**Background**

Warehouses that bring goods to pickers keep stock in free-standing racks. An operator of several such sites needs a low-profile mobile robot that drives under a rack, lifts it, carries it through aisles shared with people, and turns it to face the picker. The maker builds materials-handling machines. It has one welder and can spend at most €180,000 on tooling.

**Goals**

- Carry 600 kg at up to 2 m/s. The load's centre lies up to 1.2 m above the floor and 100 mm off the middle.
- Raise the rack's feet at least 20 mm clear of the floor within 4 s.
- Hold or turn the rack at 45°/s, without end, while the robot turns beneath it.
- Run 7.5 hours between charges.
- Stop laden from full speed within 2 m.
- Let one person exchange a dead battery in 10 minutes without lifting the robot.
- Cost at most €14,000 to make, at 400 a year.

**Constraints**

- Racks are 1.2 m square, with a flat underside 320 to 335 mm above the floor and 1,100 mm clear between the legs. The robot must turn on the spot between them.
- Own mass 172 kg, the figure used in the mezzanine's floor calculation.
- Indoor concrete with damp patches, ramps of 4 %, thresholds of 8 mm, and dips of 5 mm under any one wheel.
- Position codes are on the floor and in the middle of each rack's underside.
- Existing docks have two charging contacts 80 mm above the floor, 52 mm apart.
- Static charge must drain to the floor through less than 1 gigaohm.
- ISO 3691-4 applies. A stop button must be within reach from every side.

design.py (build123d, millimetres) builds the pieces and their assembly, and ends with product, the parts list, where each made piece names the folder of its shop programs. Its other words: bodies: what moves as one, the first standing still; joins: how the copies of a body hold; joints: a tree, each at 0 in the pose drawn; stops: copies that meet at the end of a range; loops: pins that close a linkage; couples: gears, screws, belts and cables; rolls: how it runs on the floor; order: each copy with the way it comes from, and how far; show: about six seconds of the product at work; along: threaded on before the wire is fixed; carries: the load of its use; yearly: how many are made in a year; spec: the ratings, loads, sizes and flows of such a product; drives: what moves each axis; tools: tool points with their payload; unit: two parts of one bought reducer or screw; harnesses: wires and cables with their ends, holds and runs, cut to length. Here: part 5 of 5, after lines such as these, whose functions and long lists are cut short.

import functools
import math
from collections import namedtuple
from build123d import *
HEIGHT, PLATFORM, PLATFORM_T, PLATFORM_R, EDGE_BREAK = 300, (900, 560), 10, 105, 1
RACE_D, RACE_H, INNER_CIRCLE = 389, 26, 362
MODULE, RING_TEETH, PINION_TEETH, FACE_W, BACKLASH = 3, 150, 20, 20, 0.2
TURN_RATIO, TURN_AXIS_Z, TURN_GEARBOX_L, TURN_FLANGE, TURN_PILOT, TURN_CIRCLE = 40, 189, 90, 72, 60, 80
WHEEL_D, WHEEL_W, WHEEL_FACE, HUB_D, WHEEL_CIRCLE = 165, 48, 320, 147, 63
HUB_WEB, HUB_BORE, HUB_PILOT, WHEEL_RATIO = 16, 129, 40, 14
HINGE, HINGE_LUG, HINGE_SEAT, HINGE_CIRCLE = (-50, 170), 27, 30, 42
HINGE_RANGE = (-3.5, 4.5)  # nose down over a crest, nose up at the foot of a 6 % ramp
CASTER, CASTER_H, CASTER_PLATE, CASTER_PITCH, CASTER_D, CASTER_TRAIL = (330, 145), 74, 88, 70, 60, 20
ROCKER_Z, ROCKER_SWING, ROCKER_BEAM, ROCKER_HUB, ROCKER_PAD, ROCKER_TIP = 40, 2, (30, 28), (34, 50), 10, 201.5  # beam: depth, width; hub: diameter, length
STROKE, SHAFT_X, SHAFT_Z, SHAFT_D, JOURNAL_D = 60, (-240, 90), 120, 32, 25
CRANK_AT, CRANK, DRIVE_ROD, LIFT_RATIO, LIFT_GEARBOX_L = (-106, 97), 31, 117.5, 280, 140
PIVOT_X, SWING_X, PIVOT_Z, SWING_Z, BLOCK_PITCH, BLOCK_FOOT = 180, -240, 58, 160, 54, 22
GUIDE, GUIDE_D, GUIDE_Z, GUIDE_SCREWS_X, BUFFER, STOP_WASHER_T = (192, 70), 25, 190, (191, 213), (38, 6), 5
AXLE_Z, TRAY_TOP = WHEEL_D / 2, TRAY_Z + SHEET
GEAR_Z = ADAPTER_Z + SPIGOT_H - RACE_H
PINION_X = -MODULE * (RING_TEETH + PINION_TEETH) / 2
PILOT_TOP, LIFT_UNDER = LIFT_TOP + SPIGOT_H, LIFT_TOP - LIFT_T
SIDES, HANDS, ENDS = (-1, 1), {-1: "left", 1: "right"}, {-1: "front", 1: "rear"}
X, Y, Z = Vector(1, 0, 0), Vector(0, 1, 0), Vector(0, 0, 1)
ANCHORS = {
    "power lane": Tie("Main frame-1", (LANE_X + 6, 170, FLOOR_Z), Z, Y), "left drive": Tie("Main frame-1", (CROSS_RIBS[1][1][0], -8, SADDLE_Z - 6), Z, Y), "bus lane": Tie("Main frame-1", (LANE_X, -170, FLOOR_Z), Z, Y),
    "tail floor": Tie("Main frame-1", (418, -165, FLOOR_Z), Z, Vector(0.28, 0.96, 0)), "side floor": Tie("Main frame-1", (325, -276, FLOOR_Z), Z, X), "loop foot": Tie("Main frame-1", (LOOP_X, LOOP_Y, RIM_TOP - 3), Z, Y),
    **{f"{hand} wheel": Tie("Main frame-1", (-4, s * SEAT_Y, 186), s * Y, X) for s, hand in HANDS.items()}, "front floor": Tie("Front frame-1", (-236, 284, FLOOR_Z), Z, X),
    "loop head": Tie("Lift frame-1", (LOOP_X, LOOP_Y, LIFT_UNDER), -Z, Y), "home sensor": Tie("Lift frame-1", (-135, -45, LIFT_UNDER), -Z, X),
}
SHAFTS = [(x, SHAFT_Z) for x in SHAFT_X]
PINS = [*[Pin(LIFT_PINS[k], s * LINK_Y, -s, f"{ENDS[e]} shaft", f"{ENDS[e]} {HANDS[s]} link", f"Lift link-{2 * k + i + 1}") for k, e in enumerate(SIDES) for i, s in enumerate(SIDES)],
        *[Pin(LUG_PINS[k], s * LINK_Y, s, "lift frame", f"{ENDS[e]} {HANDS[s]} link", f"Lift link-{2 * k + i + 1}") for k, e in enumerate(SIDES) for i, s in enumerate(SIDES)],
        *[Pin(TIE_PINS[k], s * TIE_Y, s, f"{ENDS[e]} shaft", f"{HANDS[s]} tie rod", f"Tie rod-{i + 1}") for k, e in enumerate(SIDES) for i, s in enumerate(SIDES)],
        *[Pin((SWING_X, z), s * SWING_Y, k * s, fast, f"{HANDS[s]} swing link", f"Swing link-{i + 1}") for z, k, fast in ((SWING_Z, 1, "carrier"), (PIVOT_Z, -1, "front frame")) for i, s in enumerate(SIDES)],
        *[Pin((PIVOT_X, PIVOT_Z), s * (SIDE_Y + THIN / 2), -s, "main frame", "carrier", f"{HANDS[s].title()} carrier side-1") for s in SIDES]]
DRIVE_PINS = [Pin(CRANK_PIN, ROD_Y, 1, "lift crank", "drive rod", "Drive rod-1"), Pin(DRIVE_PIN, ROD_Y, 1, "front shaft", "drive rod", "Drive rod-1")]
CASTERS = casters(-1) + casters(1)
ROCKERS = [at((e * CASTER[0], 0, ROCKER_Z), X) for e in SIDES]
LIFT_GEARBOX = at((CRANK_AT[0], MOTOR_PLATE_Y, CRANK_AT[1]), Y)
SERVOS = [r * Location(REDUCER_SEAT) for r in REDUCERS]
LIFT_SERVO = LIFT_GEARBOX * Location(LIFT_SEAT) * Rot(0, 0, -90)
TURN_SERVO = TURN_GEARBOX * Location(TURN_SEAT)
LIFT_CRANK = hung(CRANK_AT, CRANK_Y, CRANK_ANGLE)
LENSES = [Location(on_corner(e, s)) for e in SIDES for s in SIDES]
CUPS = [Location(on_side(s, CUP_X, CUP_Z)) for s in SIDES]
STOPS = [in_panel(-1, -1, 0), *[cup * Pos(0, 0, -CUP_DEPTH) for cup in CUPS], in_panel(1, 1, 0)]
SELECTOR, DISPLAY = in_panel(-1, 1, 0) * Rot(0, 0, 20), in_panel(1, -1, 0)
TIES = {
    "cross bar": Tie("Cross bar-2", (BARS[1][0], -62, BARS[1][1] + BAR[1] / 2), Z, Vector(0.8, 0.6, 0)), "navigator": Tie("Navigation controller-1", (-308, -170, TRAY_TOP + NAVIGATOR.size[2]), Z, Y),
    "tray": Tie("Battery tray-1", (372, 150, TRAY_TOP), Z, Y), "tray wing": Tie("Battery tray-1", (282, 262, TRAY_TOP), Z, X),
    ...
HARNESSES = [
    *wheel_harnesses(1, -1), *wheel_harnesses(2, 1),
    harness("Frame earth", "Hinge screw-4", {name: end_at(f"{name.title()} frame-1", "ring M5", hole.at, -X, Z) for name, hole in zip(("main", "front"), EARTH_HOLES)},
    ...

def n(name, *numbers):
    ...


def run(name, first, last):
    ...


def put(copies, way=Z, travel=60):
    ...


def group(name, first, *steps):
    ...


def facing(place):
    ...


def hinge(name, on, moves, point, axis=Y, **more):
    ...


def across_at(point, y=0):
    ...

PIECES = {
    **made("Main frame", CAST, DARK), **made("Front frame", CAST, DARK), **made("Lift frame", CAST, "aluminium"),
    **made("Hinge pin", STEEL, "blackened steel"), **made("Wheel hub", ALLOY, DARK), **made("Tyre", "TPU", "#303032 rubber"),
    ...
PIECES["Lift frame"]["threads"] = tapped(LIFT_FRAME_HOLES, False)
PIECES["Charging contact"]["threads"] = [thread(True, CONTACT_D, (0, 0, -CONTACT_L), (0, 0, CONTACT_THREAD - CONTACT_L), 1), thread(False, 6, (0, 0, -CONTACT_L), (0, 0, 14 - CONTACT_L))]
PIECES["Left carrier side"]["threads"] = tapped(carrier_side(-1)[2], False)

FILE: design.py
BODIES = {
    "main frame": ["Main frame-1"],
    "front frame": ["Front frame-1", "Front tray-1", "Front cover-1", "Bumper-1", "Sensor bridge-1", "Laser scanner-1", "Depth camera-1", "Navigation controller-1", "Safety controller-1", "Sounder-1",
                    "Interface board-1", "Right hand arch trim-2", "Left hand arch trim-1", "Start button-1", "Mode selector-1", "Earth screw-2", "Rocker pin-1",
                    *[c for name in ("Hinge bearing race", "Stop bush", "Rocker screw", "Camera screw", "Bumper screw", "Front post", "Nose post", "Button panel", "Stop cup", "Front lens", "Light board", "Grommet") for c in run(name, 1, 2)],
                    *[c for name in ("Emergency stop switch", "Emergency stop button", "Push button") for c in run(name, 1, 3)],
                    *[c for name in ("Sensor screw", "Bracket screw", "Tray screw", "Board spacer", "Board screw", "Post screw", "Cover screw", "Light screw", "Bracket nut") for c in run(name, 1, 4)],
                    *run("Unit nut", 1, 8), *run("Unit screw", 1, 10), *run("Pivot block", 3, 4), *run("Block screw", 5, 8), *n("Panel nut", 1, 2, 3, 5, 7, 8, 9, 11)],
    "carrier": ["Left carrier side-1", "Right carrier side-1", "Motor plate-1", "Guide plate-1", "Lift gearbox-1", "Lift motor-1", *run("Carrier screw", 1, 12), *run("Bush screw", 1, 8),
                *[c for name in ("Cross bar", "Linear bush", "Proximity sensor", "Sensor nut") for c in run(name, 1, 2)],
                *[c for name in ("Bar dowel", "Bearing outer ring", "Lift motor screw", "Lift gearbox screw") for c in run(name, 1, 4)]],
    "front shaft": ["Front shaft-1", "Drive arm-1", *[c for name in ("Bell crank", "Bearing inner ring", "Arm circlip") for c in run(name, 1, 2)], *run("Crank circlip", 1, 4)],
    "rear shaft": ["Rear shaft-1", *run("Bell crank", 3, 4), *run("Bearing inner ring", 3, 4), *run("Crank circlip", 5, 8)],
    "lift crank": ["Lift gearbox output-1", "Lift crank-1", "Set screw-1"],
    "lift rotor": ["Lift rotor-1", "Lift gearbox input-1"],
    "lift frame": ["Lift frame-1", "Turntable gearbox-1", "Turntable motor-1", "Slewing ring inner race-1", "Camera well-1", "Reader strap-1", "Code reader-2", "Proximity sensor-3", "Sensor nut-3", "Pinion guard-1",
                   *[c for name in ("Guide rod", "Stop washer", "Stop screw", "Guide screw", "Guard screw") for c in run(name, 1, 2)],
                   *[c for name in ("Lift buffer", "Turntable gearbox screw", "Turntable motor screw", "Well screw") for c in run(name, 1, 4)], *run("Race screw", 1, 12), *run("Sensor screw", 13, 16), *run("Bracket screw", 13, 14)],
    "turntable": ["Slewing ring geared race-1", "Adapter ring-1", "Platform-1", *run("Adapter screw", 1, 8), *run("Platform screw", 1, 4), *run("Recessed screw", 1, 4)],
    "pinion": ["Turntable gearbox output-1", "Pinion-1", "End washer-1", "End screw-1"],
    "turntable rotor": ["Turntable rotor-1", "Turntable gearbox input-1"],
}
JOINTS = [
    hinge("chassis hinge", "main frame", "front frame", across_at(HINGE), range=list(HINGE_RANGE), holds_by="load"),  # the floor sets it, through the front casters
    hinge("carrier pivot", "main frame", "carrier", across_at((PIVOT_X, PIVOT_Z))),
    {"name": "lift", "type": "slide", "on": "carrier", "moves": "lift frame", "at": [*GUIDE, GUIDE_Z], "axis": [0, 0, 1], "range": [0, STROKE], "after": {"chassis hinge": 0}},
    hinge("turntable", "lift frame", "turntable", (0, 0, GEAR_Z + RACE_H / 2), Z),
    hinge("pinion", "lift frame", "pinion", (PINION_X, 0, LIFT_UNDER), Z),
    hinge("turntable rotor", "lift frame", "turntable rotor", TURN_SERVO.position, X),
    hinge("lift crank", "carrier", "lift crank", LIFT_GEARBOX.position),
    hinge("lift rotor", "carrier", "lift rotor", LIFT_SERVO.position),
    *[hinge(f"{ENDS[e]} shaft", "carrier", f"{ENDS[e]} shaft", across_at(c)) for e, c in zip(SIDES, SHAFTS)],
]
JOINS = [*[[bar, "Motor plate-1", "weld"] for bar in run("Cross bar", 1, 2)], ["Bumper-1", "Front frame-1", "glue"], ["Bumper-2", "Main frame-1", "glue"]]  # the welds are MAG fillets on both faces of the plate
JOINS += [[f"Bar dowel-{k}", f"Cross bar-{(k + 1) // 2}", "press"] for k in range(1, 5)]
TRAY_NUTS = {"Front tray-1": run("Unit nut", 1, 8) + run("Bracket nut", 1, 4), "Battery tray-1": run("Battery nut", 1, 2) + run("Bracket nut", 5, 9), "Battery keeper-1": ["Bracket nut-10"]}
JOINS += [[nut, tray, "press"] for tray, nuts in TRAY_NUTS.items() for nut in nuts]  # clinched: the sheet flows into each nut's groove
LOOPS = []
for kind, k, pin in [(kind, k, pin) for kind, pins in (("Link", PINS), ("Drive", DRIVE_PINS)) for k, pin in enumerate(pins, 1)]:
    if pin.body not in BODIES:
        BODIES[pin.body] = [pin.eye]
        JOINTS.append(hinge(pin.body, pin.fast, pin.body, across_at(pin.at, pin.y)))
    elif pin.body != "carrier":
        LOOPS.append({"between": [pin.body, pin.fast], "at": across_at(pin.at, pin.y), "axis": list(Y)})
    BODIES[pin.fast].append(f"{kind} pin-{k}")
    BODIES[pin.body].append(f"{kind} bush-{k}")
    JOINS.append([f"{kind} bush-{k}", pin.eye, "press"])
for k, (e, end) in enumerate(ENDS.items(), 1):  # the floor sets each rocker, through its casters
    BODIES[f"{end} rocker"] = [f"Caster rocker-{k}", *run("Rocker bush", 2 * k - 1, 2 * k), *run("Caster plate", 2 * k - 1, 2 * k), *run("Caster screw", 8 * k - 7, 8 * k)]
    JOINTS.append(hinge(f"{end} rocker", "main frame" if e > 0 else "front frame", f"{end} rocker", ROCKERS[k - 1].position, X, range=[-ROCKER_SWING, ROCKER_SWING], holds_by="load"))
    JOINS += [[bush, f"Caster rocker-{k}", "press"] for bush in run("Rocker bush", 2 * k - 1, 2 * k)]
for k, (x, y) in enumerate(CASTERS, 1):
    BODIES |= {f"caster {k}": [f"Caster fork-{k}"], f"caster wheel {k}": [f"Caster wheel-{k}"]}
    JOINTS += [hinge(f"caster swivel {k}", "rear rocker" if x > 0 else "front rocker", f"caster {k}", (x, y, CASTER_H - 9), Z), hinge(f"caster wheel {k}", f"caster {k}", f"caster wheel {k}", (x + CASTER_TRAIL, y, CASTER_D / 2))]
for k, (s, hand) in enumerate(HANDS.items(), 1):
    BODIES[f"{hand} wheel"] = [f"Wheel hub-{k}", f"Tyre-{k}", f"Wheel reducer output-{k}", *run("Wheel screw", 6 * k - 5, 6 * k), *run("Wheel dowel", 2 * k - 1, 2 * k)]
    BODIES[f"{hand} rotor"] = [f"Servo rotor-{k}", f"Wheel reducer input-{k}"]
    JOINTS += [hinge(f"{hand} wheel", "main frame", f"{hand} wheel", (0, s * (WHEEL_FACE - WHEEL_W / 2), AXLE_Z)), hinge(f"{hand} rotor", "main frame", f"{hand} rotor", SERVOS[k - 1].position)]
    JOINS += [[f"Tyre-{k}", f"Wheel hub-{k}", "overmould"], [f"Stop pin-{k}", "Main frame-1", "press"],
              [f"Hinge bearing race-{k}", "Front frame-1", "press"], [f"Stop bush-{k}", "Front frame-1", "press"],
              *[[c, f"Wheel hub-{k}", "press"] for c in run("Wheel dowel", 2 * k - 1, 2 * k)],
              *[[c, f"{hand.title()} carrier side-1", "press"] for c in n("Bearing outer ring", k, k + 2)],
              [f"Bearing inner ring-{k}", "Front shaft-1", "press"], [f"Bearing inner ring-{k + 2}", "Rear shaft-1", "press"],
              *[[f"{name}-{k}", "Front cover-1", "glue"] for name in ("Button panel", "Stop cup", "Front lens")],
              [f"Button panel-{k + 2}", "Tail cover-1", "glue"], [f"Rear lens-{k}", "Tail cover-1", "glue"],
              [f"Left hand arch trim-{k}", ("Front cover-1", "Rear cover-1")[k - 1], "glue"], [f"Right hand arch trim-{k}", ("Rear cover-1", "Front cover-1")[k - 1], "glue"]]


def body_of(copy):
    return next((copies for copies in BODIES.values() if copy in copies), BODIES["main frame"])


for k, t in enumerate(TIES.values(), 1):
    body_of(t.on).append(f"Tie mount-{k}")
    JOINS.append([f"Tie mount-{k}", t.on, "glue"])
for k, t in enumerate(ANCHORS.values(), 1):
    body_of(t.on).extend([f"Cable anchor-{k}", f"Anchor screw-{k}"])


def mounts(copy):
    return [put(f"{name}-{k}", t.up, 20) for name, ties in (("Tie mount", TIES), ("Cable anchor", ANCHORS), ("Anchor screw", ANCHORS)) for k, t in enumerate(ties.values(), 1) if t.on == copy]


def bushed(eye):
    return group(eye, eye, put([f"Link bush-{k}" for k, pin in enumerate(PINS, 1) if pin.eye == eye], Y, 20))


def pinned(*numbers):
    return [put(f"Link pin-{k}", PINS[k - 1].way * Y, 36) for k in numbers]


def drive_steps(k, s):
    return [group(f"gearmotor {k}", [f"Wheel reducer-{k}", f"Wheel reducer output-{k}", f"Wheel reducer input-{k}"], put([f"Servo motor-{k}", f"Servo rotor-{k}"], -s * Y), put(run("Motor screw", 4 * k - 3, 4 * k), -s * Y, 160)),
            put(f"@gearmotor {k}", s * Y, 270), put(run("Reducer screw", 4 * k - 3, 4 * k), s * Y, 80)]


def hinge_steps(k, s):
    return [put([f"Hinge pin-{k}", f"Stop pin-{k}"], s * Y, 120), put(run("Hinge screw", 3 * k - 2, 3 * k), s * Y, 90), put(f"Wheel housing-{k}", s * Y, 90), put(run("Housing screw", 4 * k - 3, 4 * k), s * Y, 90)]


def rocker_steps(k):
    pair = (2 * k - 1, 2 * k)
    return [group(f"rocker {k}", f"Caster rocker-{k}", *[put(f"Rocker bush-{i}", s * X, 20) for i, s in zip(pair, SIDES)],
                  *[put([f"Caster plate-{i}", f"Caster fork-{i}", f"Caster wheel-{i}"], -Z, 90) for i in pair], put(run("Caster screw", 8 * k - 7, 8 * k), -Z, 100), put(f"Rocker pin-{k}", X, 80)),
            put(f"@rocker {k}", -Z, 90), put(n("Rocker screw", *pair), -Z)]


def wheel_steps(k, s):  # the tyre is moulded onto the primed hub, not pushed on
    return [group(f"wheel {k}", f"Wheel hub-{k}", put(f"Tyre-{k}", s * Y), put(run("Wheel dowel", 2 * k - 1, 2 * k), -s * Y)), put(f"@wheel {k}", s * Y), put(run("Wheel screw", 6 * k - 5, 6 * k), s * Y, 30)]


def bell_crank_steps(k, s):
    inner, outer = run("Crank circlip", 2 * k - 1, 2 * k)[::s]
    return [group(f"bell crank {k}", f"Bell crank-{k}", bushed(f"Lift link-{k}"), put(f"@Lift link-{k}", -s * Y), *pinned(k)), *[put(c, s * Y, 110) for c in (inner, f"@bell crank {k}", outer)]]


def side_steps(k, s):
    side = f"{HANDS[s].title()} carrier side-1"
    sensors = [put(run("Proximity sensor", 1, 2), -Y), put(run("Sensor nut", 1, 2), Y, 35)] if s < 0 else []
    return [bushed(f"Tie rod-{k}"), put(f"@Tie rod-{k}", s * Y), *pinned(8 + k, 10 + k),
            group(side, side, put(f"Link bush-{16 + k}", -s * Y, 20), *[put([f"Bearing outer ring-{i}", f"Bearing inner ring-{i}"], -s * Y, 20) for i in (k, k + 2)], *sensors, put(f"Pivot block-{k}", s * Y), *pinned(16 + k)),
            put(f"@{side}", s * Y), put(run("Carrier screw", 6 * k - 5, 6 * k - 2), s * Y, 40)]


def swing_link_steps(k, s):
    """The swing links follow both carrier sides: until then, ram and anvil reach the inner rings and the shafts' ends through the sides' open bores."""
    return [group(f"swing link {k}", f"Swing link-{k}", put(n("Link bush", 12 + k, 14 + k), Y, 20), put(f"Pivot block-{k + 2}", s * Y), *pinned(14 + k)), put(f"@swing link {k}", s * Y), *pinned(12 + k)]


def panel_steps(holder, place, units):
    out = facing(place)
    return [put(holder, out, 40), *[step for copies, nut in units for step in (put(copies, out), put(f"Panel nut-{nut}", -out, 40))]]


def stop_button(k):
    return [f"Emergency stop switch-{k}", f"Emergency stop button-{k}"], k


def light_steps(k, lens_copy):
    out = facing(LENSES[k - 1])
    return [group(f"light {k}", lens_copy, put(f"Light board-{k}", -out, 20), put(run("Light screw", 2 * k - 1, 2 * k), -out, 20)), put(f"@light {k}", -out, 25)]


def bridge_steps(k, stand, sensor, way, grommets=()):
    return [group(f"bridge {k}", stand, *[put(copy, s * Y, 20) for copy, s in zip(grommets, SIDES)], put(sensor, way, 80), put(run("Sensor screw", 4 * k - 3, 4 * k), -way, 80)), put(f"@bridge {k}", Z, 200), put(run("Bracket screw", 4 * k - 3, 4 * k), Z, 200)]


def board_steps(k):
    return [put(run("Board spacer", 4 * k - 3, 4 * k)), put(f"Interface board-{k}"), put(run("Board screw", 4 * k - 3, 4 * k))]


# Service, with wheels and platform on: the tail cover lifts and draws back, and with its keeper off the battery slides out to the left.
# With the lift up, the rear cover lifts and draws back too, and the front cover tips up at the nose and draws forward.
ORDER = [
    {"put": ["Main frame-1"]}, *mounts("Main frame-1"), *bridge_steps(3, "Sensor bridge-2", "Code reader-1", -Z), *drive_steps(1, -1), *drive_steps(2, 1),
    group("front frame", "Front frame-1", *mounts("Front frame-1"), *[put(copies, s * Y, 30) for k, s in enumerate(SIDES, 1) for copies in ([f"Hinge bearing race-{k}", f"Hinge bearing ball-{k}"], f"Stop bush-{k}")]),
    put("@front frame", -X, 150), *hinge_steps(1, -1), *hinge_steps(2, 1), put(run("Earth screw", 1, 2)),
    *rocker_steps(1), *rocker_steps(2),
    put(run("Front post", 1, 2) + run("Rear post", 1, 2), Z, 200), put(run("Post screw", 3, 6), -Z, 30),
    put([*run("Servo drive", 1, 2), "Converter-1", "Contactor-1", "Fuse block-1", "Branch fuse block-1", "Precharge relay-1", "Brake resistor-1", "Sounder-1"], Z, 200),
    put(run("Unit screw", 9, 32), Z, 200), put(run("Terminal nut", 1, 7)), *board_steps(2),
    group("front tray", "Front tray-1", put(TRAY_NUTS["Front tray-1"], -Z, 10), put(run("Nose post", 1, 2)), put(run("Post screw", 1, 2), -Z), put("Depth camera-1", -X), put(run("Camera screw", 1, 2), X, 30)),
    put("@front tray", Z, 200), put(run("Tray screw", 1, 4), Z, 200), put(["Navigation controller-1", "Safety controller-1"], Z, 200), put(run("Unit screw", 1, 8), Z, 200),
    *mounts("Navigation controller-1"), *board_steps(1), *bridge_steps(1, "Sensor bridge-1", "Laser scanner-1", Z, run("Grommet", 1, 2)),
    group("lift", "Motor plate-1", put(run("Cross bar", 1, 2), -Z, 130), put(n("Bar dowel", 1, 3), -Y, 20), put(n("Bar dowel", 2, 4), Y, 20), *mounts("Cross bar-2"),
          put(["Lift gearbox-1", "Lift gearbox output-1", "Lift gearbox input-1"], -Y, 300), put(run("Lift gearbox screw", 1, 4), Y),
          put(["Lift motor-1", "Lift rotor-1"], -Y, 160), put(run("Lift motor screw", 1, 4), -Y, 160), put("Lift crank-1", Y, 130), put("Set screw-1", -Plane(LIFT_CRANK).x_dir, 15),
          group("front shaft", "Front shaft-1", put("Arm circlip-1", Y, 140), put("Drive arm-1", Y, 140), put("Arm circlip-2", Y, 140)), put("@front shaft", -X, 150),
          group("drive rod", "Drive rod-1", put(run("Drive bush", 1, 2), Y, 20)), put("@drive rod", Y, 120), put(run("Drive pin", 1, 2), Y, 40),
          *bell_crank_steps(1, -1), *bell_crank_steps(2, 1),
          group("rear shaft", "Rear shaft-1", *bell_crank_steps(3, -1), *bell_crank_steps(4, 1)), put("@rear shaft", Z, 150),
          *side_steps(1, -1), *side_steps(2, 1), *swing_link_steps(1, -1), *swing_link_steps(2, 1),
          put("Guide plate-1", Z, 70), put(run("Carrier screw", 5, 6), -Y, 40), put(run("Carrier screw", 11, 12), Y, 40),
          put(run("Linear bush", 1, 2), Z, 100), put(run("Bush screw", 1, 8)), put(run("Lift buffer", 1, 2)), put(run("Guide rod", 1, 2), Z, 170),
          put(run("Lift buffer", 3, 4), -Z), put(run("Stop washer", 1, 2), -Z), put(run("Stop screw", 1, 2), -Z)),
    {"put": ["@lift"], "path": [[0, 0, 250]]}, put(run("Block screw", 1, 8), Z, 220),
    group("lift frame", "Lift frame-1", *mounts("Lift frame-1"),
          group("turntable drive", ["Turntable gearbox-1", "Turntable gearbox output-1", "Turntable gearbox input-1"], put(["Turntable motor-1", "Turntable rotor-1"], X), put(run("Turntable motor screw", 1, 4), X, 130)),
          put("@turntable drive", -Z, 80), put(run("Turntable gearbox screw", 1, 4)), put("Proximity sensor-3", -Z), put("Sensor nut-3", -Z),
          group("rack reader", "Reader strap-1", put("Code reader-2"), put(run("Sensor screw", 13, 16), -Z)), put("@rack reader", -Z, 100), put(run("Bracket screw", 13, 14), -Z)),
    put("@lift frame", Z, 120), put(run("Guide screw", 1, 2)), *pinned(5, 6, 7, 8),
    put(["Slewing ring inner race-1", "Slewing ring geared race-1"]), put(run("Race screw", 1, 12)), put("Pinion-1"), put("End washer-1"), put("End screw-1"), put("Pinion guard-1"), put(run("Guard screw", 1, 2)),
    group("battery tray", "Battery tray-1", put(TRAY_NUTS["Battery tray-1"][:-1], -Z, 10), put("Bracket nut-9", -Y, 10), *mounts("Battery tray-1"), put("Charging block-1", -Z), put(run("Charging block screw", 1, 2)),
          put(run("Charging contact", 1, 2), X), *[put(run(name, 1, 2), -X, 30) for name in ("Contact nut", "Contact washer", "Contact screw")]),
    put("@battery tray", Z, 220), put(run("Tray screw", 5, 8), Z, 200), *bridge_steps(2, "Tail bridge-1", "Rear laser scanner-1", Z, run("Grommet", 3, 4)),
    put("Bumper-1", -X, 250), put("Bumper-2", X, 250), put(n("Bumper screw", 1, 3), -Y, 20), put(n("Bumper screw", 2, 4), Y, 20),
    group("front cover", "Front cover-1", *mounts("Front cover-1"), put("Left hand arch trim-1", -Y, 20), put("Right hand arch trim-2", Y, 20), *light_steps(1, "Front lens-1"), *light_steps(2, "Front lens-2"),
          *panel_steps("Button panel-1", STOPS[0], [stop_button(1), ("Start button-1", 5), ("Push button-1", 7)]),
          *panel_steps("Button panel-2", SELECTOR, [("Mode selector-1", 11), ("Push button-2", 8), ("Push button-3", 9)]),
          *panel_steps("Stop cup-1", CUPS[0], [stop_button(2)]), *panel_steps("Stop cup-2", CUPS[1], [stop_button(3)])),
    put("@front cover", Z, 280),
    group("rear cover", "Rear cover-1", put("Right hand arch trim-1", -Y, 20), put("Left hand arch trim-2", Y, 20)), put("@rear cover", Z, 280), put(run("Cover screw", 1, 6), Z, 90),
    *wheel_steps(1, -1), *wheel_steps(2, 1),
    put("Camera well-1"), put(run("Well screw", 1, 4)), put("Adapter ring-1"), put(run("Adapter screw", 1, 8)), put("Platform-1"), put(run("Platform screw", 1, 4) + run("Recessed screw", 1, 4)),
    put("Battery-1", -Y, 570), group("keeper", "Battery keeper-1", put("Bracket nut-10", Y, 10)), put("@keeper", -Y, 80), put(run("Thumb screw", 1, 2), Z, 30),
    group("tail cover", "Tail cover-1", *mounts("Tail cover-1"), *light_steps(3, "Rear lens-1"), *light_steps(4, "Rear lens-2"), *panel_steps("Button panel-3", DISPLAY, [("Touch display-1", 12)]),
          *panel_steps("Button panel-4", STOPS[3], [stop_button(4), ("Power button-1", 6), ("Push button-4", 10)])),
    {"put": ["@tail cover"], "path": [[0, 0, 41], [260, 0, 0]]}, put("Cover screw-7", -Y, 20), put("Cover screw-8", Y, 20),
]

PAYLOAD, TOP_SPEED = 600, 2000

product = {
    "name": "Low-profile warehouse mobile robot with lift and turntable",
    "yearly": 400,
    "pieces": PIECES, "bodies": BODIES, "joins": JOINS, "joints": JOINTS, "loops": LOOPS, "order": ORDER, "harnesses": HARNESSES,
    "stops": [{"joint": "lift", "at": 0, "between": ["Lift buffer-1", "Linear bush-1"]}, {"joint": "lift", "at": STROKE, "between": ["Lift buffer-3", "Linear bush-1"]},
              *[{"joint": "chassis hinge", "at": end, "between": ["Stop bush-1", "Stop pin-1"]} for end in HINGE_RANGE],
              *[{"joint": f"{end} rocker", "at": s * ROCKER_SWING, "between": [rocker, frame]} for end, rocker, frame in zip(ENDS.values(), run("Caster rocker", 1, 2), ("Front frame-1", "Main frame-1")) for s in SIDES]],
    "couples": [*[{"follows": f"{hand} rotor", "drive": f"{hand} wheel", "ratio": WHEEL_RATIO, "between": [f"Wheel reducer input-{k}", f"Wheel reducer output-{k}"], "unit": True} for k, hand in enumerate(HANDS.values(), 1)],
                {"follows": "lift rotor", "drive": "lift crank", "ratio": LIFT_RATIO, "between": ["Lift gearbox input-1", "Lift gearbox output-1"], "unit": True},
                {"follows": "pinion", "drive": "turntable", "ratio": -RING_TEETH / PINION_TEETH, "between": ["Pinion-1", "Slewing ring geared race-1"]},
                {"follows": "turntable rotor", "drive": "pinion", "ratio": TURN_RATIO, "between": ["Turntable gearbox input-1", "Turntable gearbox output-1"], "unit": True}],
    "drives": [*[{"joint": f"{hand} wheel", "by": [f"Servo motor-{k}", f"Servo rotor-{k}"], "rated": 32, "peak": 90, "speed": round(math.degrees(TOP_SPEED / AXLE_Z)), "brake": True} for k, hand in enumerate(HANDS.values(), 1)],
               {"joint": "lift", "by": ["Lift motor-1", "Lift rotor-1"], "rated": 7800, "peak": 14000, "speed": 25, "brake": True},
               {"joint": "turntable", "by": ["Turntable motor-1", "Turntable rotor-1"], "rated": 300, "peak": 600, "speed": 45, "brake": True}],
    "rolls": {"along": [-1, 0, 0], "wheels": [["left wheel", "Tyre-1"], ["right wheel", "Tyre-2"], *[[f"caster wheel {k}", f"Caster wheel-{k}"] for k in range(1, 5)]]},
    "tools": [{"on": "Platform-1", "at": [0, 0, HEIGHT], "payload_kg": PAYLOAD}],
    "carries": [{"on": ["Platform-1"], "newtons": round(PAYLOAD * 9.81)}],
    "show": [{"move": {"roll": 400}, "seconds": 1.2}, {"move": {"lift": STROKE, "chassis hinge": 0}, "seconds": 1.2}, {"move": {"turntable": 90}, "seconds": 1.3},
             {"move": {"roll": 0}, "seconds": 1.2}, {"move": {"turntable": 0}, "seconds": 1.1}, {"move": {"lift": 0, "chassis hinge": 0}, "seconds": 1}],
    "spec": {"size": [950, 650, HEIGHT], "grams": 172000, "volts": 48, "watts": 240, "run_hours": 7.5},  # watts: the mean draw that the battery and the run time allow
}
